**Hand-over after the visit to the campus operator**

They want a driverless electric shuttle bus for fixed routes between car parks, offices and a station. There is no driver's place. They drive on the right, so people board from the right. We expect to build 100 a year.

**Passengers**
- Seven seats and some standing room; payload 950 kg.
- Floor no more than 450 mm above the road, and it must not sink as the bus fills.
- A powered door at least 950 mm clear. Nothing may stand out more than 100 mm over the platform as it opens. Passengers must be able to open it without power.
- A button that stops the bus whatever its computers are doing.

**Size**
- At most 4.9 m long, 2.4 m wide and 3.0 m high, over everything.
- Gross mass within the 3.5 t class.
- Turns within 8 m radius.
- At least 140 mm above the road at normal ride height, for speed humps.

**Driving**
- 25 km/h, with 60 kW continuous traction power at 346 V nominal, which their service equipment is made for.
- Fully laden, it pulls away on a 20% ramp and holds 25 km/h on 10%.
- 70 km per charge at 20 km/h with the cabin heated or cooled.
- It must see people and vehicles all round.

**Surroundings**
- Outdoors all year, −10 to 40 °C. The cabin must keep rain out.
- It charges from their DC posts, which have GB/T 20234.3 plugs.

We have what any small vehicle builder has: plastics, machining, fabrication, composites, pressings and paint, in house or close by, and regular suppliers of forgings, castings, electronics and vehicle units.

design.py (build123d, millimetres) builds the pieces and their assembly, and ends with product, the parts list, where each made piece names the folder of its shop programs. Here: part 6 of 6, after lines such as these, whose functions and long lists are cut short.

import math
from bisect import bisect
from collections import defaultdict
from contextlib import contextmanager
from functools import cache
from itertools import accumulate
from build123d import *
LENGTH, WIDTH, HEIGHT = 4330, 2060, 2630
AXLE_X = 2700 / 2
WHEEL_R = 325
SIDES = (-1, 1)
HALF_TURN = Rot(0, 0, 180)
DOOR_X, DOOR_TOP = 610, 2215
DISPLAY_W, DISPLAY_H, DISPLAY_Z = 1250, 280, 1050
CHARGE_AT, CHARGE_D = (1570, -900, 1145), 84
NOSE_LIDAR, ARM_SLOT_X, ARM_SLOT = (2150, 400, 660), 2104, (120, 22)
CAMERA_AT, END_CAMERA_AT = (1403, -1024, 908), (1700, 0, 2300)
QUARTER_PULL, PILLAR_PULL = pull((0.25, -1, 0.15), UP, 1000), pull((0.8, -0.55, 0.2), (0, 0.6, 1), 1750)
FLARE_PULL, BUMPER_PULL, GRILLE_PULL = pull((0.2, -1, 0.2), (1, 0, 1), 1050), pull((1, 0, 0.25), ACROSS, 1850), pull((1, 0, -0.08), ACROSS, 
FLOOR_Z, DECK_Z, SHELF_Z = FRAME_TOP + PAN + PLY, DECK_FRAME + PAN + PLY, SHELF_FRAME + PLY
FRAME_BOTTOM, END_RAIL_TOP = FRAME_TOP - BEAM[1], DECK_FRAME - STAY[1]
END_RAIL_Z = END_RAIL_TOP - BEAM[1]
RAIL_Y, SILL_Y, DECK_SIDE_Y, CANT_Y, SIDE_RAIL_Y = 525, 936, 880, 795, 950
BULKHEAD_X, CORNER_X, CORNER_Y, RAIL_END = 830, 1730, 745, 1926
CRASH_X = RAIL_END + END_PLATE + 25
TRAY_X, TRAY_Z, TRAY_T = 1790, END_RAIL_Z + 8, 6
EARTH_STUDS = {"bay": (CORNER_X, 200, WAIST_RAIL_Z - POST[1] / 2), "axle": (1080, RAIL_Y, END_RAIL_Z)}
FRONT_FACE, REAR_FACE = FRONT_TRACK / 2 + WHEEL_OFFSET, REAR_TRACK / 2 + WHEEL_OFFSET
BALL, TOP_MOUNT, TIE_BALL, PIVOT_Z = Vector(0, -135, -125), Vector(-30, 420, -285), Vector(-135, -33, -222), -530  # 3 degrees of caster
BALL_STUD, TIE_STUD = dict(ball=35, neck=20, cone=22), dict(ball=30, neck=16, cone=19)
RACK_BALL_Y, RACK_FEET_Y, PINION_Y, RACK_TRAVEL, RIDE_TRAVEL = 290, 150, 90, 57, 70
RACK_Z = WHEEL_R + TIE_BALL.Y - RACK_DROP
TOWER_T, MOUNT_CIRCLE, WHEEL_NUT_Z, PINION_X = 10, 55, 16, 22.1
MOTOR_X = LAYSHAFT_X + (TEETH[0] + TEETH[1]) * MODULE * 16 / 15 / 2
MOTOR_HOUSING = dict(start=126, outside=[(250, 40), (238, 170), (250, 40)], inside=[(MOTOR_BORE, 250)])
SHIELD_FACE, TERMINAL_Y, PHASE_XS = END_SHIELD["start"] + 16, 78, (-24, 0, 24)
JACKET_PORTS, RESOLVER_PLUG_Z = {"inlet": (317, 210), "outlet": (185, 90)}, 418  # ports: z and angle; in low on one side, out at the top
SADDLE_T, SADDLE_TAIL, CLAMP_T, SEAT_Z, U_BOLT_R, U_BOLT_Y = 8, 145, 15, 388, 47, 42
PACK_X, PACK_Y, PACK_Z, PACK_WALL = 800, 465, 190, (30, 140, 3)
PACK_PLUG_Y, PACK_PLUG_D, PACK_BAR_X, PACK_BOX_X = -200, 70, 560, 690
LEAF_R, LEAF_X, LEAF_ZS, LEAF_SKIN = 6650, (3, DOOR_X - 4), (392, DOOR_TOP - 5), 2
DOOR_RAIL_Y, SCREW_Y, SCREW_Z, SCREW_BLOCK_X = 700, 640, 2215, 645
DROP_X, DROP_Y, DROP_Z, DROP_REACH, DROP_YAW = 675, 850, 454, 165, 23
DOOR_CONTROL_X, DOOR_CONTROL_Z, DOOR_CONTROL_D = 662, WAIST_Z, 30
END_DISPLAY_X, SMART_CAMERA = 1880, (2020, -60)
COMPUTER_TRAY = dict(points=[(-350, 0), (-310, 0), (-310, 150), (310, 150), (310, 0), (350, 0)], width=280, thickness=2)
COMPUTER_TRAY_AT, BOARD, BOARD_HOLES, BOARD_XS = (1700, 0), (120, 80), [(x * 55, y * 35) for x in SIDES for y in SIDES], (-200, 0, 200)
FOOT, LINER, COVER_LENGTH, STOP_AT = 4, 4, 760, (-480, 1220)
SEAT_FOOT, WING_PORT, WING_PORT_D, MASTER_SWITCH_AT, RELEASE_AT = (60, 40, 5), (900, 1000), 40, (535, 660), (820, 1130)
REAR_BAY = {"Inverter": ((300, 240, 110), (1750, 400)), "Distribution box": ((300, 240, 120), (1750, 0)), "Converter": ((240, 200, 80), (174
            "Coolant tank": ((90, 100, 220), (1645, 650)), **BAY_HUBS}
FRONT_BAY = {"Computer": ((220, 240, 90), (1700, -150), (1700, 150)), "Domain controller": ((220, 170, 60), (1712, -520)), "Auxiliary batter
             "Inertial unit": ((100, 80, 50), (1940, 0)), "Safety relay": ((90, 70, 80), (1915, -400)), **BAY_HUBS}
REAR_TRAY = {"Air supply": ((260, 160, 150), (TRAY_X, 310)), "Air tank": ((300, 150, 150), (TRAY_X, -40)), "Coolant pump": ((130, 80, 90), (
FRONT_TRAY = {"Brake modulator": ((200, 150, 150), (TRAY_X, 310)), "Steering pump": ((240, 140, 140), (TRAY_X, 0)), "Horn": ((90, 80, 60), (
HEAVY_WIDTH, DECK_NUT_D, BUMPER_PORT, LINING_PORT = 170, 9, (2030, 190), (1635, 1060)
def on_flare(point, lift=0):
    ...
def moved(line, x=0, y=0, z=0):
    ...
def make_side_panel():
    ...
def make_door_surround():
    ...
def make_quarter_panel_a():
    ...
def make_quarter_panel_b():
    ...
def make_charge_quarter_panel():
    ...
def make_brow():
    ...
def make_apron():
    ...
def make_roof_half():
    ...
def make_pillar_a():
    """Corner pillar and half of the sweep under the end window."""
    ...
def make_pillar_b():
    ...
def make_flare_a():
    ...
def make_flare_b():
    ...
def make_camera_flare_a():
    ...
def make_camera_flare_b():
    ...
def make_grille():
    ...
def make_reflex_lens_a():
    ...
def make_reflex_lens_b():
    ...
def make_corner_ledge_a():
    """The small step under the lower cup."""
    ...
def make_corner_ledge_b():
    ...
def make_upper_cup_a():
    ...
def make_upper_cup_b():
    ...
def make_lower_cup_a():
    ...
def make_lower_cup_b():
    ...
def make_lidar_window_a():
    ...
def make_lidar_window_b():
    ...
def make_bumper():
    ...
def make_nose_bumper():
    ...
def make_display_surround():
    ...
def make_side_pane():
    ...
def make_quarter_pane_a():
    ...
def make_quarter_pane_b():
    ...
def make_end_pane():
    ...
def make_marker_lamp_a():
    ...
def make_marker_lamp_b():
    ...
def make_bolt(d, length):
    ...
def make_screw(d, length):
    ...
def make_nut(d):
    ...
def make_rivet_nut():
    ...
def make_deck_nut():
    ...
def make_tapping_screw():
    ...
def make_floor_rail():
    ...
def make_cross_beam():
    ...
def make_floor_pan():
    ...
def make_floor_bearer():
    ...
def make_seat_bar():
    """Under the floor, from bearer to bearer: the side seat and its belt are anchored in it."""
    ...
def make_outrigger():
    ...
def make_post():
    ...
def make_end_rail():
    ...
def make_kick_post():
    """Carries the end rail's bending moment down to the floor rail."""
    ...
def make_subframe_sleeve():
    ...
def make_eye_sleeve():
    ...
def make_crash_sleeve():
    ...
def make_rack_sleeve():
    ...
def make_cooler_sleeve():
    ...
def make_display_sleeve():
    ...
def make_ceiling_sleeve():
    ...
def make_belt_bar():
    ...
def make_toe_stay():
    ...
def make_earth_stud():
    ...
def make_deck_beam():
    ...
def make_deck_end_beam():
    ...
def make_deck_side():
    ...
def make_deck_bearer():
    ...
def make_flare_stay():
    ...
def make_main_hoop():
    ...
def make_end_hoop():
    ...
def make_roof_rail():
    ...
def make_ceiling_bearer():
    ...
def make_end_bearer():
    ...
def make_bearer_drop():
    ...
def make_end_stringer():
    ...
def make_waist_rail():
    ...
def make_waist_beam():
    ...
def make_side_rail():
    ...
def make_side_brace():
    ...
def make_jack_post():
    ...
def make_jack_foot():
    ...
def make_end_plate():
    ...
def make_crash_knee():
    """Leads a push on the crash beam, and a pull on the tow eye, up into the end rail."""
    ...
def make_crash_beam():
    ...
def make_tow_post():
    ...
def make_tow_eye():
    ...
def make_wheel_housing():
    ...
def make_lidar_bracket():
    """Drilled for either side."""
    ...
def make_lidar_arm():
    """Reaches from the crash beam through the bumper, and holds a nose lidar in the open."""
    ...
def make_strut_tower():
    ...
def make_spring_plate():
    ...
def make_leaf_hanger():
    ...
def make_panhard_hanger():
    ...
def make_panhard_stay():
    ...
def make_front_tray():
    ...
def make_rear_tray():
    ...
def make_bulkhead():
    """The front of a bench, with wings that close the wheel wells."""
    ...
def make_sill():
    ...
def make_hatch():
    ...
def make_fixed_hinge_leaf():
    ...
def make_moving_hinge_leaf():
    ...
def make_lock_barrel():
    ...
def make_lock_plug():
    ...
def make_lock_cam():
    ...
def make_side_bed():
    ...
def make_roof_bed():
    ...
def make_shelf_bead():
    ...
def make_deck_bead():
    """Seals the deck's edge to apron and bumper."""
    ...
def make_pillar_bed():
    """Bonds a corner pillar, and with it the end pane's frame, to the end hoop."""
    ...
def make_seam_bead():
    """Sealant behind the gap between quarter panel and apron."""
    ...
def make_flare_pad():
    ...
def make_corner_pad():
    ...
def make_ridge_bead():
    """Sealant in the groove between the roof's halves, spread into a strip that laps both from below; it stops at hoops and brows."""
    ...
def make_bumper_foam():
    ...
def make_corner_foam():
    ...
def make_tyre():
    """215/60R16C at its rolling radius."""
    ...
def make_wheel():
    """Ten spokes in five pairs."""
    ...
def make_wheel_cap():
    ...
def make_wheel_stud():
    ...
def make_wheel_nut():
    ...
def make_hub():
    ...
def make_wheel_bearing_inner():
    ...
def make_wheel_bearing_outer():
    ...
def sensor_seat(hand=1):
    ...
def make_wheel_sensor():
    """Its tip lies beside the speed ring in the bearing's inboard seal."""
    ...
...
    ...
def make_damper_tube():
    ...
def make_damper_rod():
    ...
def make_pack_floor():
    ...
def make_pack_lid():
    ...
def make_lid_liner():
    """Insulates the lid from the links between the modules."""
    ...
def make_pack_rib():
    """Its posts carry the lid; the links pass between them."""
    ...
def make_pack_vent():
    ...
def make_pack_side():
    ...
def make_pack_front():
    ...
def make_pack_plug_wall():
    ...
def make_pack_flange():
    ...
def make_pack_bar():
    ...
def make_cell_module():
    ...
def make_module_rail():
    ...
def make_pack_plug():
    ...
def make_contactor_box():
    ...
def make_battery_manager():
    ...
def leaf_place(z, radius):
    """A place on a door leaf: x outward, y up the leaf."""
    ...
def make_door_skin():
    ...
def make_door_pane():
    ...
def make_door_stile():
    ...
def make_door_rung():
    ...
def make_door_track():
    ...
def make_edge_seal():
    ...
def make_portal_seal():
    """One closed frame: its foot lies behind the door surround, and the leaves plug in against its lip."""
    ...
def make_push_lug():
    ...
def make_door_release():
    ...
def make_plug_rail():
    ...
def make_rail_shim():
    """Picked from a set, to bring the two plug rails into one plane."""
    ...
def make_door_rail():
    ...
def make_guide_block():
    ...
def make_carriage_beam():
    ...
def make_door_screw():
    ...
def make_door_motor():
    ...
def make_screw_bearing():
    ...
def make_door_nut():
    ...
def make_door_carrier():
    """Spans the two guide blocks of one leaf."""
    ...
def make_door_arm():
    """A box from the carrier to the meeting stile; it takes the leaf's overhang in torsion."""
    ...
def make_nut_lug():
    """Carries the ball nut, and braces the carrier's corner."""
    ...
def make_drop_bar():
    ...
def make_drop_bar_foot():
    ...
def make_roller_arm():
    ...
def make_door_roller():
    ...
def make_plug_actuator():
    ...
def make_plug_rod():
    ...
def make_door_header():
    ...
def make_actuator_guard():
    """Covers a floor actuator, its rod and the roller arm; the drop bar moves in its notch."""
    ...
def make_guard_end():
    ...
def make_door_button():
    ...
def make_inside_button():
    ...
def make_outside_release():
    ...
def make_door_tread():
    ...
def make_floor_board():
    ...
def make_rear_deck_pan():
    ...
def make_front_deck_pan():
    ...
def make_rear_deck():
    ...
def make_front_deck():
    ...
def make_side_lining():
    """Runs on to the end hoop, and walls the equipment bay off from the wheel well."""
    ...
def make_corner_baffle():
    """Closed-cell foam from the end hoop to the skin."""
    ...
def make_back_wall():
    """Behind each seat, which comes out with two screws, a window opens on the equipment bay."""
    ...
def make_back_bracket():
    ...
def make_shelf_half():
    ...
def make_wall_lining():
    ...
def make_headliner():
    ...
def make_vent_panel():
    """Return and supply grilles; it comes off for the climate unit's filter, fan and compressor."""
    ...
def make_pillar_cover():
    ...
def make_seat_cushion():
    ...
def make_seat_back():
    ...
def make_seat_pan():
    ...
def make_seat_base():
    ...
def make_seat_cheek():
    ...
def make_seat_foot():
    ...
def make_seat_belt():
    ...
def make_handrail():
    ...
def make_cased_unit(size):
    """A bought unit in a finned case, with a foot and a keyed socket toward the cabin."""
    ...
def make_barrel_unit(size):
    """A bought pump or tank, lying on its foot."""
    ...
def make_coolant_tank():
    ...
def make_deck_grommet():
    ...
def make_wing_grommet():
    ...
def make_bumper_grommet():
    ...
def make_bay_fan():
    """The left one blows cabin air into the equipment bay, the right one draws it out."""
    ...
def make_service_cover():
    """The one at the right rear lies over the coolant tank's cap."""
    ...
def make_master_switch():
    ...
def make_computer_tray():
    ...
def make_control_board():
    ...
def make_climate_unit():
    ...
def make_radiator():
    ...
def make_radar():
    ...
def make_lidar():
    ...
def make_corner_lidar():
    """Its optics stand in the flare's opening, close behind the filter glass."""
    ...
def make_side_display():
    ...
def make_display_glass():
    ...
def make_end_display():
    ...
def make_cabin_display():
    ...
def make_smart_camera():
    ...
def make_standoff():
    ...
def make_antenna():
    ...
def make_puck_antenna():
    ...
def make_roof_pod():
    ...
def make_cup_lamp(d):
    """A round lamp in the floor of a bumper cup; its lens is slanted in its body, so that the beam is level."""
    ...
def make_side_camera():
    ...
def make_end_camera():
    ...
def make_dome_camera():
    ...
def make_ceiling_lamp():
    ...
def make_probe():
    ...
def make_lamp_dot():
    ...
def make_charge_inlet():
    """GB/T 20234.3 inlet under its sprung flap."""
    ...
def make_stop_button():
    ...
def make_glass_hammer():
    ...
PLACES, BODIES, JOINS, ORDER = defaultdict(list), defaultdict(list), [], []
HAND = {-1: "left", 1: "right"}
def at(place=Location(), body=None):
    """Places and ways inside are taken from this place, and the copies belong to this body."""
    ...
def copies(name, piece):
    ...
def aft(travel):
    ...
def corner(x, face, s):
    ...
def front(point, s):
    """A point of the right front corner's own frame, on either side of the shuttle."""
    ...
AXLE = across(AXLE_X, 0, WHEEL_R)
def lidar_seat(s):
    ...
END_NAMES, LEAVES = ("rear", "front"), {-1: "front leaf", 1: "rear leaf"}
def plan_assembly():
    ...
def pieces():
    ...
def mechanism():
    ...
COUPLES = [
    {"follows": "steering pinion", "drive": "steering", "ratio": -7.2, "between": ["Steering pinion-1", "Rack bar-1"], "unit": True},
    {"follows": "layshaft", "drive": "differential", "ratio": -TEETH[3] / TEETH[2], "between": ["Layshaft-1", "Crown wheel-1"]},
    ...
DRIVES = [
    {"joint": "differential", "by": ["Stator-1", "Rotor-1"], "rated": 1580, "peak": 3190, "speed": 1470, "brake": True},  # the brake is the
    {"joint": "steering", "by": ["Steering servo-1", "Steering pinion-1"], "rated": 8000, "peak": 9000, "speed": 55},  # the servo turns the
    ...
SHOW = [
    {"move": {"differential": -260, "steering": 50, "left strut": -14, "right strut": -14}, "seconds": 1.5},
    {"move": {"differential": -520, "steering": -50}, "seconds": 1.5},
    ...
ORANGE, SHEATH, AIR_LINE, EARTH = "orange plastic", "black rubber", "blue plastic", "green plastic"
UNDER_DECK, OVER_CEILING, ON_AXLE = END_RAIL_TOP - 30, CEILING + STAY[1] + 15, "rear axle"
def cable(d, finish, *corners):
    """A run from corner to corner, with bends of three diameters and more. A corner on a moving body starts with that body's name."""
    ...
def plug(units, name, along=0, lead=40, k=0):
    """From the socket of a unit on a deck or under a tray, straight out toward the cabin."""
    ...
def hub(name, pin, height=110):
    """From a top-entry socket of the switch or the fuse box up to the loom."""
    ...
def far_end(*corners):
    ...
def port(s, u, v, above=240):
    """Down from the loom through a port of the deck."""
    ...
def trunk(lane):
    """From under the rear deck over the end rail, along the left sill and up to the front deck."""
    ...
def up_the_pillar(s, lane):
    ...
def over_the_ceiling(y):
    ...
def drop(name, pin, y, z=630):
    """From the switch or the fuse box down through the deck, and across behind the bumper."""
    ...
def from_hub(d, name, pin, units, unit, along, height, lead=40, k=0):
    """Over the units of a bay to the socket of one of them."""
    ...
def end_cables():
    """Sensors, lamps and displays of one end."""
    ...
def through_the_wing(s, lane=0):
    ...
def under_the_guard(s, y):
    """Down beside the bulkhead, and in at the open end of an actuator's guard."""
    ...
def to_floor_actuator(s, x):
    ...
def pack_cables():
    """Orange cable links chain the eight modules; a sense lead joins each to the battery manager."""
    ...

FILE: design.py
def power_cables():
    """346 V, plus and minus side by side, and the straps that bond each case to the frame."""
    x, y, z = AXLE_X - MOTOR_X, SHIELD_FACE + 50, WHEEL_R + TERMINAL_Y
    pins = [(v.X, -v.Y, v.Z) for v in (Vector(CHARGE_AT) - QUARTER_PULL.z_dir * d for d in (60, 105))]
    inlet = lambda w: moved([*pins, (LINING_PORT[0], 800, LINING_PORT[1] + 25), (LINING_PORT[0], 660, LINING_PORT[1] + 25)], z=w)
    from_pack = lambda v, w: [(PACK_X + 26, PACK_PLUG_Y + v, PACK_Z + 45 + w), (930 - w, PACK_PLUG_Y + v, PACK_Z + 45 + w), (930 - w, PACK_PLUG_Y + v, UNDER_DECK)]
    runs = [cable(8, ORANGE, *plug(REAR_BAY, "Distribution box", -92), *plug(REAR_BAY, "Converter", 70, 35)[::-1]),
            cable(14, ORANGE, *inlet(0), (1600, 500, 1100), (1545, 10, 1000), *plug(REAR_BAY, "Distribution box", 10, 70)[::-1]),
            cable(8, ORANGE, *plug(REAR_BAY, "Distribution box", -20), (1576, -20, 1040), *up_the_pillar(-1, -16), over_the_ceiling(-450), (560, -450, 2440), (420, -450, 2440)),
            cable(7, SHEATH, *inlet(13), (1560, 450, 1125), *port(-1, 18, 42, 320), *from_pack(12, 22)[::-1]),
            from_hub(7, "Fuse box", 0, REAR_BAY, "Inverter", 85, 215, 25), from_hub(7, "Fuse box", -2, REAR_BAY, "Distribution box", 35, 170, 25),
            from_hub(5, "Fuse box", -3, REAR_BAY, "Converter", 0, 160, 20),
            cable(5, SHEATH, *hub("Fuse box", -5.5, 200), *up_the_pillar(-1, -24), over_the_ceiling(-420), (560, -420, 2440), (420, -420, 2440)),
            cable(4, SHEATH, *plug(REAR_BAY, "Inverter", 60, 50), (1562, 458, UNDER_DECK), (1220, 458, UNDER_DECK), (ON_AXLE, 1220, y - 28, 480), (ON_AXLE, 1220, y - 28, z),
                  (ON_AXLE, x + 44, y - 28, z)),
            cable(6, SHEATH, *from_pack(0, 24), *port(-1, 30, 30)[::-1], *hub("Fuse box", -2.5, 240)[::-1]),
            cable(6, SHEATH, *plug(REAR_BAY, "Inverter", 50, 45), (1571, 450, UNDER_DECK), (1240, 450, UNDER_DECK), (ON_AXLE, 1240, RESOLVER_PLUG_Z, 480),
                  (ON_AXLE, 1240, RESOLVER_PLUG_Z, WHEEL_R), (ON_AXLE, x + 66, RESOLVER_PLUG_Z, WHEEL_R))]
    for s in SIDES:
        runs += [cable(16, ORANGE, *from_pack(10 * s, 0), *port(-1, -10 + 10 * s, 30, 200 - 10 * s)[::-1], (1536, -60 + 10 * s, DECK_Z + 200 - 10 * s),
                       *plug(REAR_BAY, "Distribution box", -60 + 10 * s, 80)[::-1]),
                 cable(16, ORANGE, *plug(REAR_BAY, "Distribution box", 70 + 10 * s, 70 - 10 * s), *plug(REAR_BAY, "Inverter", -75 - 10 * s, 70 - 10 * s)[::-1])]
    for k, u in zip((-13, 0, 13), PHASE_XS):
        runs += [cable(12, ORANGE, *plug(REAR_BAY, "Inverter", 15 + k, 52), (1564, 415 + k, 690), (1300, 415 + k, 690), (ON_AXLE, x + u, y + 48, 540), (ON_AXLE, x + u, y + 48, z),
                       (ON_AXLE, x + u, y, z))]
    u, v, w = EARTH_STUDS["bay"]
    for (_, width, _), (a, b) in (REAR_BAY[name] for name in ("Inverter", "Distribution box", "Converter")):
        back = a + width / 2
        runs += [cable(6, EARTH, (u + 8, v, w - 4), (u + 70, v, w - 4), (back + 26, b, 1100), (back + 26, b, DECK_Z + 60), (back, b, DECK_Z + 60))]
    runs += [cable(8, EARTH, *inlet(-14), (u, 400, w - 30), (u, v + 50, w - 4), (u, v + 8, w - 4))]
    u, v, w = EARTH_STUDS["axle"]
    return runs + [cable(6, EARTH, (u, v - 8, w - 4), (u, 366, w - 4), (ON_AXLE, x, 366, 520), (ON_AXLE, x, 366, WHEEL_R + MOTOR_HOUSING["outside"][0][0] / 2))]

def coolant_hoses():
    """Pump, inverter, motor jacket, radiator and back to the pump, which the header tank feeds."""
    nipple = lambda which, *reaches: [(ON_AXLE, *(AXLE * Pos(MOTOR_X, 0) * jacket_port(which) * Pos(0, 0, 31 + r)).position) for r in reaches]
    lid, high, core = DECK_Z + 104, DECK_Z + 195, CRASH_X - 20
    return [cable(20, SHEATH, *plug(REAR_TRAY, "Coolant pump", -31, 194), (1542, 381, high), (1700, 388, high), (1700, 388, lid)),
            cable(20, SHEATH, (1780, 412, lid), (1780, 412, high), (1520, 407, high), (1520, 407, 740), (ON_AXLE, 1465, 317, 480), (ON_AXLE, 1465, 317, 210), *nipple("inlet", 70, 0)),
            cable(20, SHEATH, *nipple("outlet", 0, 130), (1420, 60, 620), (1560, -90, 450), (core, -90, 450)),
            cable(20, SHEATH, (core, -450, 345), (1800, -450, 345), (1660, 319, 400), *plug(REAR_TRAY, "Coolant pump", 31, 76)[::-1]),
            cable(12, SHEATH, *plug(REAR_BAY, "Coolant tank", 0, 50), *port(1, -20, 34, 90), (1536, 449, 589), (TRAY_X, 470, 589), (TRAY_X, 415, 589))]


def rear_cables():
    x, z = MASTER_SWITCH_AT
    runs = [*(cable(12, SHEATH, *plug(REAR_BAY, "Converter", 7 * s - 66, 45), (1581, 7 * s - 466, 980), *hub("Fuse box", s, 190)[::-1]) for s in SIDES),
            cable(6, SHEATH, *hub("Fuse box", -1.5, 200), *through_the_wing(-1), (DISPLAY_W / 2, -938, WING_PORT[1])),
            cable(5, SHEATH, *hub("Fuse box", -3.5, 200), *through_the_wing(-1, -8), (660, -984, 930), (660, -984, 830), (640, -938, z), (x + 25, -938, z)),
            cable(7, SHEATH, *hub("Fuse box", 1.5, 200), *up_the_pillar(1, 12), over_the_ceiling(500), (1000, 560, OVER_CEILING), (1000, 660, OVER_CEILING), (1000, 660, SCREW_Z),
                  ("carriage", 900, SCREW_Y, SCREW_Z), ("carriage", SCREW_BLOCK_X + 192, SCREW_Y, SCREW_Z)),
            cable(5, SHEATH, *hub("Fuse box", 2.5, 200), *up_the_pillar(1, -15), over_the_ceiling(450), (120, 460, OVER_CEILING), (120, 460, 2300), (67, 460, 2300)),
            to_floor_actuator(1, DROP_X - 46),
            cable(8, SHEATH, *hub("Fuse box", 3.5, 200), *port(-1, 36, 6), (1661, -370, UNDER_DECK), *plug(REAR_TRAY, "Air supply", 60, 35)[::-1]),
            cable(6, SHEATH, *hub("Fuse box", 4.5, 200), *port(1, 32, -22), *plug(REAR_TRAY, "Coolant pump", 0, 70)[::-1]),
            cable(6, AIR_LINE, *plug(REAR_TRAY, "Air supply", -70, 30), *plug(REAR_TRAY, "Air tank", 70, 35)[::-1]),
            cable(10, SHEATH, (480, -560, OVER_CEILING), over_the_ceiling(-490), *up_the_pillar(-1, 18)[:0:-1], *port(-1, 20, -36, 250), (1576, -451, 480))]
    for s in SIDES:
        spring, caliper, valve = (AXLE_X + 45, s * (RAIL_Y - 45)), (ON_AXLE, AXLE_X - 136), plug(REAR_TRAY, "Air supply", -30 - 10 * s, 35)
        runs += [cable(6, AIR_LINE, *valve, (*valve[1][:2], UNDER_DECK + 15), (1480, s * 300, UNDER_DECK + 15), (*spring, UNDER_DECK + 15), (*spring, END_RAIL_Z - SADDLE_T)),
                 cable(6, SHEATH, *hub("Fuse box", 5.5 * s, 220), *port(s, -16, 10), (1235, s * 400, 660), (1200, s * 440, 540), (1200, s * 680, 520), (*caliper, s * 700, WHEEL_R),
                       (*caliper, s * (REAR_FACE - 160), WHEEL_R)),
                 cable(7, SHEATH, *drop("Ethernet switch", 7 * s, s * 600), (1880, s * 730, 610), *((lidar_seat(s) * Pos(u, 0, 30)).position for u in (-60, -8)))]
    return runs


def to_door_control(s, z=DOOR_CONTROL_Z):
    """Round the main hoop to the back of the door surround."""
    return [(750, s * 934, z + 40), (675, s * 934, z + 40), (DOOR_CONTROL_X, s * 955, z), (DOOR_CONTROL_X, s * 986, z)]


def door_edge_cables():
    """Each meeting seal's lead hangs in a loop in the header."""
    runs = [cable(4, SHEATH, *hub("Fuse box", 5, 200), *through_the_wing(1, 8)[:5], *to_door_control(1, 1060)[:3], (650, 992, 1060), (DOOR_X + 20, 992, 1060))]
    for t, leaf in LEAVES.items():
        seal = leaf_place(2100, LEAF_R - LEAF_SKIN - 16).position
        runs += [cable(4, SHEATH, *hub("Fuse box", 4 + t / 2, 200), *up_the_pillar(1, -20 + 2 * t), over_the_ceiling(400 + 4 * t), (t * 300, 400 + 4 * t, OVER_CEILING), (t * 300, 430, 2170),
                       (t * 620, 450, 2165), (t * 620, 540, 2165), (leaf, t * 60, 560, 2181), (leaf, t * 20, 670, 2181), (leaf, t * 20, 729, 2205), (leaf, t * 10, 729, seal.Z),
                       (leaf, t * 8, seal.Y, seal.Z))]
    return runs


def release_cables():
    """The handle frees the three plug actuators; the leaves can then be pushed out and apart."""
    x, (y, z), low = BULKHEAD_X - 15, RELEASE_AT, FLOOR_Z + 18
    post = lambda t, lane: [(t * (735 + lane), v, w) for v, w in ((915, z + 85), (905, 1500), (830, 2050), (690, OVER_CEILING))]
    rise = lambda lane: [(x, y + lane, z + 45), (x, y + lane, z + 85), *post(1, lane)]
    return [cable(5, SHEATH, (x, y, z - 45), (x, y, 900), *under_the_guard(1, 760), (735, 745, low), (DROP_X + 25, 745, low)),
            cable(5, SHEATH, (x, y + 35, z), (x, y + 70, z), *to_door_control(1)),
            cable(5, SHEATH, *rise(0), (120, 680, OVER_CEILING), (120, 545, OVER_CEILING), (120, 545, 2300), (25, 545, 2300)),
            cable(5, SHEATH, *rise(6), *post(-1, 0)[::-1], (-x, y, 900), *far_end(*under_the_guard(-1, 760)), (-735, 745, low), (-DROP_X - 25, 745, low))]


def relay(along, height):
    """From a socket of the safety relay up to the loom."""
    socket_, bend = plug(FRONT_BAY, "Safety relay", along, 18)
    return [socket_, bend, (*bend[:2], DECK_Z + height)]


def front_cables():
    """Seen from the nose, so the left side is at +y."""
    board_z = DECK_Z + COMPUTER_TRAY["points"][2][1] + 11.6
    runs = [*(cable(12, SHEATH, *plug(FRONT_BAY, "Auxiliary battery", 7 * s, 45), (1565, 520 + 7 * s, 1040), *hub("Fuse box", s, 250)[::-1]) for s in SIDES),
            cable(5, SHEATH, *plug(FRONT_BAY, "Inertial unit", 0, 25), (1861, 0, 900), *hub("Ethernet switch", 1)[::-1]),
            cable(6, SHEATH, *plug(FRONT_BAY, "Domain controller"), (1573, -520, 1000), *hub("Ethernet switch", -1, 210)[::-1]),
            from_hub(8, "Fuse box", -3.5, FRONT_BAY, "Domain controller", 45, 235, 30), from_hub(5, "Fuse box", -5.5, FRONT_BAY, "Safety relay", 24, 140, 18),
            cable(4, SHEATH, *relay(14, 270), (1720, 244, DECK_Z + 270), (1720, 244, board_z)),
            cable(5, SHEATH, *relay(-14, 280), *port(-1, -14, 20, 280), *plug(FRONT_TRAY, "Brake modulator", 55, 80)[::-1]),
            cable(4, SHEATH, *hub("Fuse box", -6.5, 200), *through_the_wing(-1, 8)[:5], *to_door_control(-1)),
            cable(4, SHEATH, *hub("Fuse box", -6.5, 200), *through_the_wing(-1, -8)[:5], (815, -RELEASE_AT[0], 1040), (815, -RELEASE_AT[0], RELEASE_AT[1] - 30)),
            cable(5, SHEATH, *relay(0, 290), *through_the_wing(1), (660, 950, STOP_AT[1]), (-STOP_AT[0], 955, STOP_AT[1]),
                  (-STOP_AT[0], 921, STOP_AT[1])),
            cable(8, SHEATH, *hub("Fuse box", 1.5, 230), *port(1, 30, 6), (1243, 85, 680), (1243, 85, RACK_Z + 180)),
            cable(5, SHEATH, *hub("Ethernet switch", 4, 200), *up_the_pillar(-1, 24)[:3], (SMART_CAMERA[0], -380, 1310), (SMART_CAMERA[0], SMART_CAMERA[1] - 35, 1310)),
            to_floor_actuator(-1, DROP_X + 46)]
    for k, s in enumerate(SIDES):
        pod = [(x, -s * y, z) for x, y, z in (on_flare(CAMERA_AT) - FLARE_PULL.z_dir * d for d in (80, 0))]
        valve, gas = (AXLE_X + TIE_BALL.X - PINION_X + 28, -PINION_Y, RACK_Z + 54 + 10 * s), (-90, 410 + 60 * s)
        runs += [cable(6, SHEATH, *(ends := plug(FRONT_BAY, "Computer", 0, 40, k)), (*ends[1][:2], 1010), *hub("Ethernet switch", 2 * k - 2, 220)[::-1]),
                 from_hub(8, "Fuse box", 2.5 * s, FRONT_BAY, "Computer", 45, 245, 50, k),
                 cable(7, SHEATH, *drop("Ethernet switch", 7 * s, 0)[:3], (2036 + 6 * (s - 1), 10 * s - BUMPER_PORT[1], 700), (2030, s * NOSE_LIDAR[1], NOSE_LIDAR[2] + 4),
                       (NOSE_LIDAR[0] - 40, s * NOSE_LIDAR[1], NOSE_LIDAR[2] + 4)),
                 cable(5, SHEATH, *hub("Ethernet switch", 6 * s, 200), *through_the_wing(s, -8)[:3], *pod),
                 cable(14, SHEATH, *plug(FRONT_TRAY, "Steering pump", 45 + 15 * s, 80), Vector(valve) + aft(150), valve),
                 cable(11 + 3 * s, "aluminium", (CRASH_X - 20, *gas), (1600, *gas), (1536 + 9 * s, 440, 520), *port(1, 9 * s - 20, 25, 280)[::-1], *up_the_pillar(1, 3 + 18 * s)[1:],
                       over_the_ceiling(420 + 15 * s), (560, 420 + 15 * s, 2440), (420, 420 + 15 * s, 2440))]
    for k, y in enumerate(BOARD_XS):
        runs += [cable(5, SHEATH, (1678, y + u, board_z), (1678, y + u, 1000), *hub("Fuse box", 2 * k - 2.5 + u / 100, 210)[::-1]) for u in (-50, 42)]
    for pin, (name, s, d) in enumerate(zip(FRONT_TRAY, (-1, -1, 1), (10, 13, 5))):
        runs += [cable(d, SHEATH, *hub("Fuse box", pin + 3.5, 230), *port(s, 13 * pin, 20), *plug(FRONT_TRAY, name, 0, 80)[::-1])]
    return runs


def lengthwise_cables():
    """24 V, CAN, Ethernet and the two stop lines; then the front struts' air lines, the brake lines and the wheel-speed leads."""
    modulator = lambda along: far_end(*plug(FRONT_TRAY, "Brake modulator", along, 50))
    runs = [cable(d, SHEATH, *hub(name, pin, 240), *port(-1, lane, -18), *trunk(lane), *far_end(*port(1, lane, -18)[::-1], *hub(name, pin, 240)[::-1]))
            for d, name, pin, lane in ((12, "Fuse box", -0.5, 0), (12, "Fuse box", 2, 35), (6, "Fuse box", -4.5, -10), (7, "Ethernet switch", 2, 11))]
    runs += [cable(6, SHEATH, *far_end(*relay(-24, 300), *port(1, -28, -18, 300)), *trunk(-30)[::-1], *port(-1, -28, -18, 290)[::-1], (1590, 365, DECK_Z + 290),
                   *plug(REAR_BAY, "Inverter", -35, 26)[::-1]),
             cable(5, SHEATH, *far_end(*relay(-7, 310), *port(1, -36, -18, 310)), *trunk(-37)[:0:-1], (898, PACK_PLUG_Y - 12, END_RAIL_TOP + 20), (898, PACK_PLUG_Y - 12, PACK_Z + 67),
                   (PACK_X + 26, PACK_PLUG_Y - 12, PACK_Z + 67))]
    for s, side in HAND.items():
        strut, knuckle, can, valve = f"{side} strut", f"{side} knuckle", front(along_strut(500), s), plug(REAR_TRAY, "Air supply", 20 + 8 * s, 35)
        air, pipe = trunk(22 + 3 * s), trunk(-20 + 3 * s)[::-1]
        beyond = lambda run, z: [(*run[5][:2], z)] if s < 0 else [run[5], (run[5][0], 660, run[5][2]), (run[5][0], 660, z)]
        runs += [cable(6, AIR_LINE, *valve, (*valve[1][:2], UNDER_DECK), *air[:5], *beyond(air, can.Z), (strut, *(can + aft(180))), (strut, *(can + aft(65)))),
                 cable(8, SHEATH, *modulator(25 + 8 * s), (-1500, s * 440, 590), (-1470, s * 600, 560), (knuckle, *front((110, 60, -190), s)), (knuckle, *front((136, 0, -160), s)),
                       (knuckle, *front((136, 0, -115), s))),
                 cable(6, SHEATH, *modulator(-30 + 8 * s), (-1620, -300, UNDER_DECK), *pipe[:5], *beyond(pipe, 500), (1080, s * 690, 500),
                       (ON_AXLE, AXLE_X - 136, s * 740, WHEEL_R + 70), (ON_AXLE, AXLE_X - 136, s * (REAR_FACE - 100), WHEEL_R + 70),
                       (ON_AXLE, AXLE_X - 136, s * (REAR_FACE - 100), WHEEL_R + 29))]
        sensor = lambda body, seat: [(body, *(seat * Pos(u, 0, w)).position) for u, w in ((110, 45), (0, 45), (0, 18))]
        runs += [cable(4, SHEATH, *modulator(45 + 4 * s), (-1500, s * 440, 600), (-1440, s * 590, 570), (knuckle, *front((-60, 110, -290), s)),
                       *sensor(knuckle, corner(-AXLE_X, FRONT_FACE, s) * sensor_seat(s))),
                 cable(4, SHEATH, *modulator(-50 + 4 * s), (-1620, -290, UNDER_DECK), *moved([*pipe[:5], *beyond(pipe, 500)], z=6), (1080, s * 680, 506),
                       (ON_AXLE, AXLE_X, s * 690, WHEEL_R + 60), (ON_AXLE, AXLE_X + 90, s * 700, WHEEL_R + 50), *sensor(ON_AXLE, corner(AXLE_X, REAR_FACE, s) * sensor_seat()))]
    return runs


def cables():
    runs = pack_cables() + power_cables() + coolant_hoses() + rear_cables() + release_cables() + door_edge_cables() + end_cables() + lengthwise_cables()
    with at(HALF_TURN):
        return runs + front_cables() + end_cables()


if __name__ == "__main__":
    plan_assembly()
    assembly = Compound(children=[
        *copies("Cross beam", make_cross_beam()),  # Cross beam
        *copies("Floor rail", make_floor_rail()),  # Floor rail
        *copies("Floor bearer", make_floor_bearer()),  # Floor bearer
        *copies("Outrigger", make_outrigger()),  # Outrigger
        *copies("Seat bar", make_seat_bar()),  # Seat bar
        *copies("Pack bar", make_pack_bar()),  # Pack bar
        *copies("Leaf hanger", make_leaf_hanger()),  # Leaf hanger
        *copies("Jack post", make_jack_post()),  # Jack post
        *copies("Jack foot", make_jack_foot()),  # Jack foot
        *copies("Floor pan", make_floor_pan()),  # Floor pan
        *copies("Post", make_post()),  # Post
        *copies("Deck beam", make_deck_beam()),  # Deck beam
        *copies("End rail", make_end_rail()),  # End rail
        *copies("Deck end beam", make_deck_end_beam()),  # Deck end beam
        *copies("Deck side", make_deck_side()),  # Deck side
        *copies("Deck bearer", make_deck_bearer()),  # Deck bearer
        *copies("Belt bar", make_belt_bar()),  # Belt bar
        *copies("Rear tray", make_rear_tray()),  # Rear tray
        *copies("Kick post", make_kick_post()),  # Kick post
        *copies("Toe stay", make_toe_stay()),  # Toe stay
        *copies("End plate", make_end_plate()),  # End plate
        *copies("Crash knee", make_crash_knee()),  # Crash knee
        *copies("Flare stay", make_flare_stay()),  # Flare stay
        *copies("Wheel housing", make_wheel_housing()),  # Wheel housing
        *copies("Lidar bracket", make_lidar_bracket()),  # Lidar bracket
        *copies("Spring plate", make_spring_plate()),  # Spring plate
        *copies("Eye sleeve", make_eye_sleeve()),  # Eye sleeve
        *copies("Panhard hanger", make_panhard_hanger()),  # Panhard hanger
        *copies("Panhard stay", make_panhard_stay()),  # Panhard stay
        *copies("Front tray", make_front_tray()),  # Front tray
        *copies("Strut tower", make_strut_tower()),  # Strut tower
        *copies("Subframe sleeve", make_subframe_sleeve()),  # Subframe sleeve
        *copies("Main hoop", make_main_hoop()),  # Main hoop
        *copies("Roof rail", make_roof_rail()),  # Roof rail
        *copies("Ceiling bearer", make_ceiling_bearer()),  # Ceiling bearer
        *copies("Ceiling sleeve", make_ceiling_sleeve()),  # Ceiling sleeve
        *copies("Rivet nut", make_rivet_nut()),  # Rivet nut
        *copies("Side rail", make_side_rail()),  # Side rail
        *copies("Display sleeve", make_display_sleeve()),  # Display sleeve
        *copies("Side brace", make_side_brace()),  # Side brace
        *copies("End hoop", make_end_hoop()),  # End hoop
        *copies("Waist beam", make_waist_beam()),  # Waist beam
        *copies("End stringer", make_end_stringer()),  # End stringer
        *copies("Bearer drop", make_bearer_drop()),  # Bearer drop
        *copies("Waist rail", make_waist_rail()),  # Waist rail
        *copies("End bearer", make_end_bearer()),  # End bearer
        *copies("Earth stud", make_earth_stud()),  # Earth stud
        *copies("Nut M8", make_nut(8)),  # Nut M8
        *copies("Strut mount", make_strut_mount()),  # Strut mount
        *copies("Strut bellows", make_strut_bellows()),  # Strut bellows
        *copies("Left strut body", make_left_strut_body()),  # Left strut body
        *copies("Right strut body", make_right_strut_body()),  # Right strut body
        *copies("Nut M10", make_nut(10)),  # Nut M10
        *copies("Left knuckle", make_left_knuckle()),  # Left knuckle
        *copies("Hub carrier", make_hub_carrier()),  # Hub carrier
        *copies("Wheel bearing inner", make_wheel_bearing_inner()),  # Wheel bearing inner
        *copies("Wheel bearing outer", make_wheel_bearing_outer()),  # Wheel bearing outer
        *copies("Hub", make_hub()),  # Hub
        *copies("Wheel stud", make_wheel_stud()),  # Wheel stud
        *copies("Hub washer", make_hub_washer()),  # Hub washer
        *copies("Hub nut", make_hub_nut()),  # Hub nut
        *copies("Wheel sensor", make_wheel_sensor()),  # Wheel sensor
        *copies("Bolt M12x35", make_bolt(12, 35)),  # Bolt M12x35
        *copies("Brake disc", make_brake_disc()),  # Brake disc
        *copies("Front caliper", make_front_caliper()),  # Front caliper
        *copies("Bolt M12x55", make_bolt(12, 55)),  # Bolt M12x55
        *copies("Nut M12", make_nut(12)),  # Nut M12
        *copies("Right knuckle", make_right_knuckle()),  # Right knuckle
        *copies("Subframe cross tube", make_subframe_cross_tube()),  # Subframe cross tube
        *copies("Subframe side tube", make_subframe_side_tube()),  # Subframe side tube
        *copies("Rack bearer", make_rack_bearer()),  # Rack bearer
        *copies("Rack sleeve", make_rack_sleeve()),  # Rack sleeve
        *copies("Subframe upright", make_subframe_upright()),  # Subframe upright
        *copies("Subframe pad", make_subframe_pad()),  # Subframe pad
        *copies("Arm lug", make_arm_lug()),  # Arm lug
        *copies("Lower arm", make_lower_arm()),  # Lower arm
        *copies("Bush sleeve", make_bush_sleeve()),  # Bush sleeve
        *copies("Bush", make_bush()),  # Bush
        *copies("Ball joint", make_ball_joint()),  # Ball joint
        *copies("Ball stud", make_ball_stud(**BALL_STUD)),  # Ball stud
        *copies("Bolt M12x40", make_bolt(12, 40)),  # Bolt M12x40
        *copies("Bolt M14x100", make_bolt(14, 100)),  # Bolt M14x100
        *copies("Nut M14", make_nut(14)),  # Nut M14
        *copies("Rack housing", make_rack_housing()),  # Rack housing
        *copies("Rack bar", make_rack_bar()),  # Rack bar
        *copies("Steering servo", make_steering_servo()),  # Steering servo
        *copies("Steering pinion", make_steering_pinion()),  # Steering pinion
        *copies("Tie rod", make_tie_rod()),  # Tie rod
        *copies("Tie rod stud", make_ball_stud(**TIE_STUD)),  # Tie rod stud
        *copies("Bolt M14x130", make_bolt(14, 130)),  # Bolt M14x130
        *copies("Nut M16", make_nut(16)),  # Nut M16
        *copies("Differential", make_differential()),  # Differential
        *copies("Side gear", make_side_gear()),  # Side gear
        *copies("Crown wheel", make_crown_wheel()),  # Crown wheel
        *copies("Screw M10x30", make_screw(10, 30)),  # Screw M10x30
        *copies("Taper bearing inner", make_taper_bearing_inner()),  # Taper bearing inner
        *copies("Taper bearing outer", make_taper_bearing_outer()),  # Taper bearing outer
        *copies("Layshaft", make_layshaft()),  # Layshaft
        *copies("Lay key", make_lay_key()),  # Lay key
        *copies("Lay wheel", make_lay_wheel()),  # Lay wheel
        *copies("Lay spacer", make_lay_spacer()),  # Lay spacer
        *copies("Shaft bearing inner", make_shaft_bearing_inner()),  # Shaft bearing inner
        *copies("Shaft bearing outer", make_shaft_bearing_outer()),  # Shaft bearing outer
        *copies("Rotor shaft", make_rotor_shaft()),  # Rotor shaft
        *copies("Gear case", make_gear_case()),  # Gear case
        *copies("Shim", make_shim()),  # Shim
        *copies("Bearing cover", make_bearing_cover()),  # Bearing cover
        *copies("Bolt M8x20", make_bolt(8, 20)),  # Bolt M8x20
        *copies("Dowel", make_dowel()),  # Dowel
        *copies("Screw M8x40", make_screw(8, 40)),  # Screw M8x40
        *copies("Rotor spacer", make_rotor_spacer()),  # Rotor spacer
        *copies("Motor housing", make_motor_housing()),  # Motor housing
        *copies("Water jacket", make_water_jacket()),  # Water jacket
        *copies("Hose nipple", make_hose_nipple()),  # Hose nipple
        *copies("Stator", make_stator()),  # Stator
        *copies("Drive shield", make_drive_shield()),  # Drive shield
        *copies("Motor seal", make_motor_seal()),  # Motor seal
        *copies("Screw M8x25", make_screw(8, 25)),  # Screw M8x25
        *copies("Screw M8x30", make_screw(8, 30)),  # Screw M8x30
        *copies("Screw M8x45", make_screw(8, 45)),  # Screw M8x45
        *copies("Rotor", make_rotor()),  # Rotor
        *copies("End bearing inner", make_end_bearing_inner()),  # End bearing inner
        *copies("End bearing outer", make_end_bearing_outer()),  # End bearing outer
        *copies("Resolver rotor", make_resolver_rotor()),  # Resolver rotor
        *copies("Shaft nut", make_shaft_nut()),  # Shaft nut
        *copies("End shield", make_end_shield()),  # End shield
        *copies("Resolver stator", make_resolver_stator()),  # Resolver stator
        *copies("Terminal box", make_terminal_box()),  # Terminal box
        *copies("Screw M6x16", make_screw(6, 16)),  # Screw M6x16
        *copies("Rotor key", make_rotor_key()),  # Rotor key
        *copies("Shaft shim", make_shaft_shim()),  # Shaft shim
        *copies("Motor stay", make_motor_stay()),  # Motor stay
        *copies("Screw M12x40", make_screw(12, 40)),  # Screw M12x40
        *copies("Resolver socket", make_resolver_socket()),  # Resolver socket
        *copies("Axle flange", make_axle_flange()),  # Axle flange
        *copies("Axle tube", make_axle_tube()),  # Axle tube
        *copies("Saddle cheek", make_saddle_cheek()),  # Saddle cheek
        *copies("Leaf pad", make_leaf_pad()),  # Leaf pad
        *copies("Spring seat", make_spring_seat()),  # Spring seat
        *copies("Axle end", make_axle_end()),  # Axle end
        *copies("Panhard bracket", make_panhard_bracket()),  # Panhard bracket
        *copies("Axle seal", make_axle_seal()),  # Axle seal
        *copies("Oil plug", make_oil_plug()),  # Oil plug
        *copies("Rear caliper", make_rear_caliper()),  # Rear caliper
        *copies("Half shaft", make_half_shaft()),  # Half shaft
        *copies("Hub pin", make_hub_pin()),  # Hub pin
        *copies("U bolt", make_u_bolt()),  # U bolt
        *copies("Guide leaf", make_guide_leaf()),  # Guide leaf
        *copies("Leaf bush", make_leaf_bush()),  # Leaf bush
        *copies("Leaf pin", make_leaf_pin()),  # Leaf pin
        *copies("Clamp plate", make_clamp_plate()),  # Clamp plate
        *copies("Spring piston", make_spring_piston()),  # Spring piston
        *copies("Spring bellows", make_spring_bellows()),  # Spring bellows
        *copies("Bolt M10x16", make_bolt(10, 16)),  # Bolt M10x16
        *copies("Breather", make_breather()),  # Breather
        *copies("Bolt M14x80", make_bolt(14, 80)),  # Bolt M14x80
        *copies("Bolt M10x20", make_bolt(10, 20)),  # Bolt M10x20
        *copies("Damper tube", make_damper_tube()),  # Damper tube
        *copies("Damper rod", make_damper_rod()),  # Damper rod
        *copies("Damper sleeve", make_damper_sleeve()),  # Damper sleeve
        *copies("Panhard rod", make_panhard_rod()),  # Panhard rod
        *copies("Clevis block", make_clevis_block()),  # Clevis block
        *copies("Clevis cheek", make_clevis_cheek()),  # Clevis cheek
        *copies("Bolt M14x140", make_bolt(14, 140)),  # Bolt M14x140
        *copies("Air supply", make_cased_unit(REAR_TRAY["Air supply"][0])),  # Air supply
        *copies("Screw M6x12", make_screw(6, 12)),  # Screw M6x12
        *copies("Air tank", make_barrel_unit(REAR_TRAY["Air tank"][0])),  # Air tank
        *copies("Coolant pump", make_barrel_unit(REAR_TRAY["Coolant pump"][0])),  # Coolant pump
        *copies("Lidar", make_lidar()),  # Lidar
        *copies("Corner lidar", make_corner_lidar()),  # Corner lidar
        *copies("Lidar arm", make_lidar_arm()),  # Lidar arm
        *copies("Screw M5x12", make_screw(5, 12)),  # Screw M5x12
        *copies("Crash beam", make_crash_beam()),  # Crash beam
        *copies("Crash sleeve", make_crash_sleeve()),  # Crash sleeve
        *copies("Cooler sleeve", make_cooler_sleeve()),  # Cooler sleeve
        *copies("Tow post", make_tow_post()),  # Tow post
        *copies("Tow eye", make_tow_eye()),  # Tow eye
        *copies("Radiator", make_radiator()),  # Radiator
        *copies("Bolt M8x90", make_bolt(8, 90)),  # Bolt M8x90
        *copies("Radar", make_radar()),  # Radar
        *copies("Bolt M12x80", make_bolt(12, 80)),  # Bolt M12x80
        *copies("Brake modulator", make_cased_unit(FRONT_TRAY["Brake modulator"][0])),  # Brake modulator
        *copies("Steering pump", make_barrel_unit(FRONT_TRAY["Steering pump"][0])),  # Steering pump
        *copies("Horn", make_cased_unit(FRONT_TRAY["Horn"][0])),  # Horn
        *copies("Condenser", make_radiator()),  # Condenser
        *copies("Floor board", make_floor_board()),  # Floor board
        *copies("Rear deck pan", make_rear_deck_pan()),  # Rear deck pan
        *copies("Front deck pan", make_front_deck_pan()),  # Front deck pan
        *copies("Deck nut", make_deck_nut()),  # Deck nut
        *copies("Bumper grommet", make_bumper_grommet()),  # Bumper grommet
        *copies("Rear deck", make_rear_deck()),  # Rear deck
        *copies("Deck grommet", make_deck_grommet()),  # Deck grommet
        *copies("Bulkhead", make_bulkhead()),  # Bulkhead
        *copies("Wing grommet", make_wing_grommet()),  # Wing grommet
        *copies("Door release", make_door_release()),  # Door release
        *copies("Inverter", make_cased_unit(REAR_BAY["Inverter"][0])),  # Inverter
        *copies("Tapping screw 4.8x16", make_tapping_screw()),  # Tapping screw 4.8x16
        *copies("Distribution box", make_cased_unit(REAR_BAY["Distribution box"][0])),  # Distribution box
        *copies("Converter", make_cased_unit(REAR_BAY["Converter"][0])),  # Converter
        *copies("Coolant tank", make_coolant_tank()),  # Coolant tank
        *copies("Ethernet switch", make_cased_unit(REAR_BAY["Ethernet switch"][0])),  # Ethernet switch
        *copies("Fuse box", make_cased_unit(REAR_BAY["Fuse box"][0])),  # Fuse box
        *copies("Side lining", make_side_lining()),  # Side lining
        *copies("Back wall", make_back_wall()),  # Back wall
        *copies("Back bracket", make_back_bracket()),  # Back bracket
        *copies("Shelf half", make_shelf_half()),  # Shelf half
        *copies("Corner baffle", make_corner_baffle()),  # Corner baffle
        *copies("Service cover", make_service_cover()),  # Service cover
        *copies("Bay fan", make_bay_fan()),  # Bay fan
        *copies("End display", make_end_display()),  # End display
        *copies("Seat pan", make_seat_pan()),  # Seat pan
        *copies("Seat belt", make_seat_belt()),  # Seat belt
        *copies("Screw M10x40", make_screw(10, 40)),  # Screw M10x40
        *copies("Seat cushion", make_seat_cushion()),  # Seat cushion
        *copies("Seat back", make_seat_back()),  # Seat back
        *copies("Pillar cover", make_pillar_cover()),  # Pillar cover
        *copies("Front deck", make_front_deck()),  # Front deck
        *copies("Computer", make_cased_unit(FRONT_BAY["Computer"][0])),  # Computer
        *copies("Domain controller", make_cased_unit(FRONT_BAY["Domain controller"][0])),  # Domain controller
        *copies("Auxiliary battery", make_cased_unit(FRONT_BAY["Auxiliary battery"][0])),  # Auxiliary battery
        *copies("Inertial unit", make_cased_unit(FRONT_BAY["Inertial unit"][0])),  # Inertial unit
        *copies("Safety relay", make_cased_unit(FRONT_BAY["Safety relay"][0])),  # Safety relay
        *copies("Computer tray", make_computer_tray()),  # Computer tray
        *copies("Standoff", make_standoff()),  # Standoff
        *copies("Control board", make_control_board()),  # Control board
        *copies("Screw M3x8", make_screw(3, 8)),  # Screw M3x8
        *copies("Smart camera", make_smart_camera()),  # Smart camera
        *copies("Climate unit", make_climate_unit()),  # Climate unit
        *copies("Screw M6x50", make_screw(6, 50)),  # Screw M6x50
        *copies("Headliner", make_headliner()),  # Headliner
        *copies("Vent panel", make_vent_panel()),  # Vent panel
        *copies("Screw M5x16", make_screw(5, 16)),  # Screw M5x16
        *copies("Handrail", make_handrail()),  # Handrail
        *copies("Screw M6x55", make_screw(6, 55)),  # Screw M6x55
        *copies("Cabin display", make_cabin_display()),  # Cabin display
        *copies("Dome camera", make_dome_camera()),  # Dome camera
        *copies("Ceiling lamp", make_ceiling_lamp()),  # Ceiling lamp
        *copies("Side display", make_side_display()),  # Side display
        *copies("Bolt M8x50", make_bolt(8, 50)),  # Bolt M8x50
        *copies("Wall lining", make_wall_lining()),  # Wall lining
        *copies("Stop button", make_stop_button()),  # Stop button
        *copies("Glass hammer", make_glass_hammer()),  # Glass hammer
        *copies("Master switch", make_master_switch()),  # Master switch
        *copies("Door tread", make_door_tread()),  # Door tread
        *copies("Seat base", make_seat_base()),  # Seat base
        *copies("Seat cheek", make_seat_cheek()),  # Seat cheek
        *copies("Seat foot", make_seat_foot()),  # Seat foot
        *copies("Screw M10x25", make_screw(10, 25)),  # Screw M10x25
        *copies("Screw M10x35", make_screw(10, 35)),  # Screw M10x35
        *copies("Carriage beam", make_carriage_beam()),  # Carriage beam
        *copies("Drop bar", make_drop_bar()),  # Drop bar
        *copies("Drop bar foot", make_drop_bar_foot()),  # Drop bar foot
        *copies("Plug rail", make_plug_rail()),  # Plug rail
        *copies("Plug block", make_guide_block()),  # Plug block
        *copies("Rail shim", make_rail_shim()),  # Rail shim
        *copies("Screw M5x22", make_screw(5, 22)),  # Screw M5x22
        *copies("Screw M8x20", make_screw(8, 20)),  # Screw M8x20
        *copies("Screw M6x25", make_screw(6, 25)),  # Screw M6x25
        *copies("Door rail", make_door_rail()),  # Door rail
        *copies("Door block", make_guide_block()),  # Door block
        *copies("Plug actuator", make_plug_actuator()),  # Plug actuator
        *copies("Plug rod", make_plug_rod()),  # Plug rod
        *copies("Door motor", make_door_motor()),  # Door motor
        *copies("Screw bearing", make_screw_bearing()),  # Screw bearing
        *copies("Door screw", make_door_screw()),  # Door screw

        *copies("Door nut", make_door_nut()),  # Door nut
        *copies("Side bed", make_side_bed()),  # Side bed
        *copies("Door surround", make_door_surround()),  # Door surround
        *copies("Portal seal", make_portal_seal()),  # Portal seal
        *copies("Door stile", make_door_stile()),  # Door stile
        *copies("Door rung", make_door_rung()),  # Door rung
        *copies("Door track", make_door_track()),  # Door track
        *copies("Door arm", make_door_arm()),  # Door arm
        *copies("Door carrier", make_door_carrier()),  # Door carrier
        *copies("Nut lug", make_nut_lug()),  # Nut lug
        *copies("Screw M5x14", make_screw(5, 14)),  # Screw M5x14
        *copies("Door skin", make_door_skin()),  # Door skin
        *copies("Door pane", make_door_pane()),  # Door pane
        *copies("Edge seal", make_edge_seal()),  # Edge seal
        *copies("Roller arm", make_roller_arm()),  # Roller arm
        *copies("Push lug", make_push_lug()),  # Push lug
        *copies("Door roller", make_door_roller()),  # Door roller
        *copies("Screw M8x16", make_screw(8, 16)),  # Screw M8x16
        *copies("Screw M6x30", make_screw(6, 30)),  # Screw M6x30
        *copies("Door header", make_door_header()),  # Door header
        *copies("Actuator guard", make_actuator_guard()),  # Actuator guard
        *copies("Guard end", make_guard_end()),  # Guard end
        *copies("Door button", make_door_button()),  # Door button
        *copies("Inside button", make_inside_button()),  # Inside button
        *copies("Outside release", make_outside_release()),  # Outside release
        *copies("Pack floor", make_pack_floor()),  # Pack floor
        *copies("Pack side", make_pack_side()),  # Pack side
        *copies("Pack flange", make_pack_flange()),  # Pack flange
        *copies("Pack front", make_pack_front()),  # Pack front
        *copies("Pack plug wall", make_pack_plug_wall()),  # Pack plug wall
        *copies("Pack rib", make_pack_rib()),  # Pack rib
        *copies("Module rail", make_module_rail()),  # Module rail
        *copies("Pack plug", make_pack_plug()),  # Pack plug
        *copies("Cell module", make_cell_module()),  # Cell module
        *copies("Screw M6x100", make_screw(6, 100)),  # Screw M6x100
        *copies("Contactor box", make_contactor_box()),  # Contactor box
        *copies("Battery manager", make_battery_manager()),  # Battery manager
        *copies("Pack lid", make_pack_lid()),  # Pack lid
        *copies("Lid liner", make_lid_liner()),  # Lid liner
        *copies("Pack vent", make_pack_vent()),  # Pack vent
        *copies("Bolt M12x20", make_bolt(12, 20)),  # Bolt M12x20
        *copies("Flare pad", make_flare_pad()),  # Flare pad
        *copies("Corner pad", make_corner_pad()),  # Corner pad
        *copies("Flare a", make_flare_a()),  # Flare a
        *copies("Lidar window a", make_lidar_window_a()),  # Lidar window a
        *copies("Flare b", make_flare_b()),  # Flare b
        *copies("Lidar window b", make_lidar_window_b()),  # Lidar window b
        *copies("Bumper foam", make_bumper_foam()),  # Bumper foam
        *copies("Corner foam", make_corner_foam()),  # Corner foam
        *copies("Bumper", make_bumper()),  # Bumper
        *copies("Nose bumper", make_nose_bumper()),  # Nose bumper
        *copies("Grille", make_grille()),  # Grille
        *copies("Probe", make_probe()),  # Probe
        *copies("Corner ledge a", make_corner_ledge_a()),  # Corner ledge a
        *copies("Corner ledge b", make_corner_ledge_b()),  # Corner ledge b
        *copies("Headlamp", make_cup_lamp(60)),  # Headlamp
        *copies("Stop lamp", make_cup_lamp(60)),  # Stop lamp
        *copies("Indicator", make_cup_lamp(55)),  # Indicator
        *copies("Reflex lens a", make_reflex_lens_a()),  # Reflex lens a
        *copies("Upper cup a", make_upper_cup_a()),  # Upper cup a
        *copies("Lower cup a", make_lower_cup_a()),  # Lower cup a
        *copies("Reflex lens b", make_reflex_lens_b()),  # Reflex lens b
        *copies("Upper cup b", make_upper_cup_b()),  # Upper cup b
        *copies("Lower cup b", make_lower_cup_b()),  # Lower cup b
        *copies("Camera flare a", make_camera_flare_a()),  # Camera flare a
        *copies("Side camera", make_side_camera()),  # Side camera
        *copies("Camera flare b", make_camera_flare_b()),  # Camera flare b
        *copies("Roof bed", make_roof_bed()),  # Roof bed
        *copies("Shelf bead", make_shelf_bead()),  # Shelf bead
        *copies("Deck bead", make_deck_bead()),  # Deck bead
        *copies("Pillar bed", make_pillar_bed()),  # Pillar bed
        *copies("Seam bead", make_seam_bead()),  # Seam bead
        *copies("Side panel", make_side_panel()),  # Side panel
        *copies("Fixed hinge leaf", make_fixed_hinge_leaf()),  # Fixed hinge leaf
        *copies("Moving hinge leaf", make_moving_hinge_leaf()),  # Moving hinge leaf
        *copies("Hatch", make_hatch()),  # Hatch
        *copies("Lock barrel", make_lock_barrel()),  # Lock barrel
        *copies("Lock plug", make_lock_plug()),  # Lock plug
        *copies("Lock cam", make_lock_cam()),  # Lock cam
        *copies("Screw M5x8", make_screw(5, 8)),  # Screw M5x8
        *copies("Sill", make_sill()),  # Sill
        *copies("Quarter panel a", make_quarter_panel_a()),  # Quarter panel a
        *copies("Quarter pane a", make_quarter_pane_a()),  # Quarter pane a
        *copies("Charge quarter panel", make_charge_quarter_panel()),  # Charge quarter panel
        *copies("Quarter pane b", make_quarter_pane_b()),  # Quarter pane b
        *copies("Quarter panel b", make_quarter_panel_b()),  # Quarter panel b
        *copies("Charge inlet", make_charge_inlet()),  # Charge inlet
        *copies("Side pane", make_side_pane()),  # Side pane
        *copies("Display glass", make_display_glass()),  # Display glass
        *copies("Display surround", make_display_surround()),  # Display surround
        *copies("Apron", make_apron()),  # Apron
        *copies("Pillar a", make_pillar_a()),  # Pillar a
        *copies("Pillar b", make_pillar_b()),  # Pillar b
        *copies("Brow", make_brow()),  # Brow
        *copies("End pane", make_end_pane()),  # End pane
        *copies("End camera", make_end_camera()),  # End camera
        *copies("Tail lamp a", make_marker_lamp_a()),  # Tail lamp a
        *copies("Tail lamp b", make_marker_lamp_b()),  # Tail lamp b
        *copies("Lamp dot", make_lamp_dot()),  # Lamp dot
        *copies("Position lamp a", make_marker_lamp_a()),  # Position lamp a
        *copies("Position lamp b", make_marker_lamp_b()),  # Position lamp b
        *copies("Roof half", make_roof_half()),  # Roof half
        *copies("Antenna", make_antenna()),  # Antenna
        *copies("Puck antenna", make_puck_antenna()),  # Puck antenna
        *copies("Roof pod", make_roof_pod()),  # Roof pod
        *copies("Ridge bead", make_ridge_bead()),  # Ridge bead
        *copies("Wheel", make_wheel()),  # Wheel
        *copies("Tyre", make_tyre()),  # Tyre
        *copies("Wheel cap", make_wheel_cap()),  # Wheel cap
        *copies("Wheel nut", make_wheel_nut()),  # Wheel nut
    ])
    product = {
        "name": "Driverless battery shuttle", "yearly": 100, "pieces": pieces(), "bodies": dict(BODIES), "joins": JOINS, **mechanism(), "couples": COUPLES, "drives": DRIVES,
        "springs": [{"copy": f"Spring bellows-{k + 1}", "from": ["frame", [AXLE_X, s * RAIL_Y, END_RAIL_Z - SADDLE_T]], "to": ["rear axle", [AXLE_X, s * RAIL_Y, SEAT_Z + 71]]}
                    for k, s in enumerate(SIDES)],
        "rolls": {"along": [-1, 0, 0], "wheels": [[f"{wheel} wheel", f"Tyre-{k + 1}"] for k, wheel in enumerate(("front left", "front right", "rear left", "rear right"))],
                  "driven_by": "rear left wheel"},
        "tools": [{"on": "Floor board-1", "at": [0, 0, FLOOR_Z], "payload_kg": 950}],
        "carries": [{"on": [f"Seat pan-{k + 1}" for k in range(7)], "newtons": 6300}, {"on": ["Floor board-1", "Floor board-2"], "newtons": 3000}],
        # 346 V, 350 A: eight modules in series, contactor box with fuse, pack plug, two 50 mm2 cables to the fused distribution box. From there orange cables feed
        #   the inverter (300 A), the converter (10 A) and the climate unit (10 A). Three 35 mm2 phases and the thermistor lead run from the inverter to the motor's
        #   terminal box, and one lead to the resolver socket. Straps bond the motor, the charge inlet and the three cases to the earth studs.
        # Charging, 80 A: the inlet reaches the bus only through two contactors in the distribution box. Its signal lead (S+, S-, CC2, A+, A-) goes to the battery
        #   manager, which closes them after the GB/T 27930 handshake, and bars driving while a plug is in.
        # 24 V, 125 A: converter and auxiliary battery, joined through both fuse boxes by two 35 mm2 cables under the left sill. The master switch works their main relays.
        #   Rear fuse box: door motor with encoder 10 A, two plug actuators with brakes 4 A each, parking motors 12 A each, air supply 25 A, coolant pump 5 A, side display 6 A,
        #   sensitive edges; 2 A and CAN each to inverter, distribution box, converter, climate unit and battery manager.
        #   Front fuse box: steering servo with angle sensor 25 A, steering pump 50 A, brake modulator 30 A, computers 15 A each, domain controller 4 A, third plug
        #   actuator 4 A, horn 3 A, control boards 2 A each, safety relay 1 A, door buttons. The battery covers the peaks of steering and brakes.
        #   Each box also feeds the Ethernet switch (5 A), fans, lamps, displays and probes of its end.
        # Data: lidars, radar, cameras, antennas and inertial unit take data and 24 V in one cable from the switch of their end, 55 W at most. Computers and domain
        #   controller take only data from it. The domain controller's supply cable carries its drive, chassis and body CAN to the front fuse box, and so to inverter,
        #   servo, pump, modulator, boards and the rear box. The four wheel sensors go to the modulator.
        # Stop: the button's two normally closed channels hold the safety relay. With no program between, its contacts open the inverter's two safe-torque-off inputs
        #   and the modulator's emergency input, which brakes, and a second later the coils of the pack's contactors. The third control board only reads the relay's
        #   signal contacts, and has the parking brake set at rest.
        # Door: leaves and plug stroke reverse at a sensitive edge or at 150 N in all; the actuators give more only over the last 3 mm, on the seal.
        #   It opens only at rest with the steering centred, and steering and traction stay barred until it is shut.
        # Every thinner cable holds both its leads. Height-sensor leads run with the air lines; ties and clips are left out
        "cables": cables(),
        "order": ORDER, "show": SHOW,
        "spec": {"size": [LENGTH, WIDTH, None], "grams": 2250000, "volts": 346, "watts": 60000},
    }
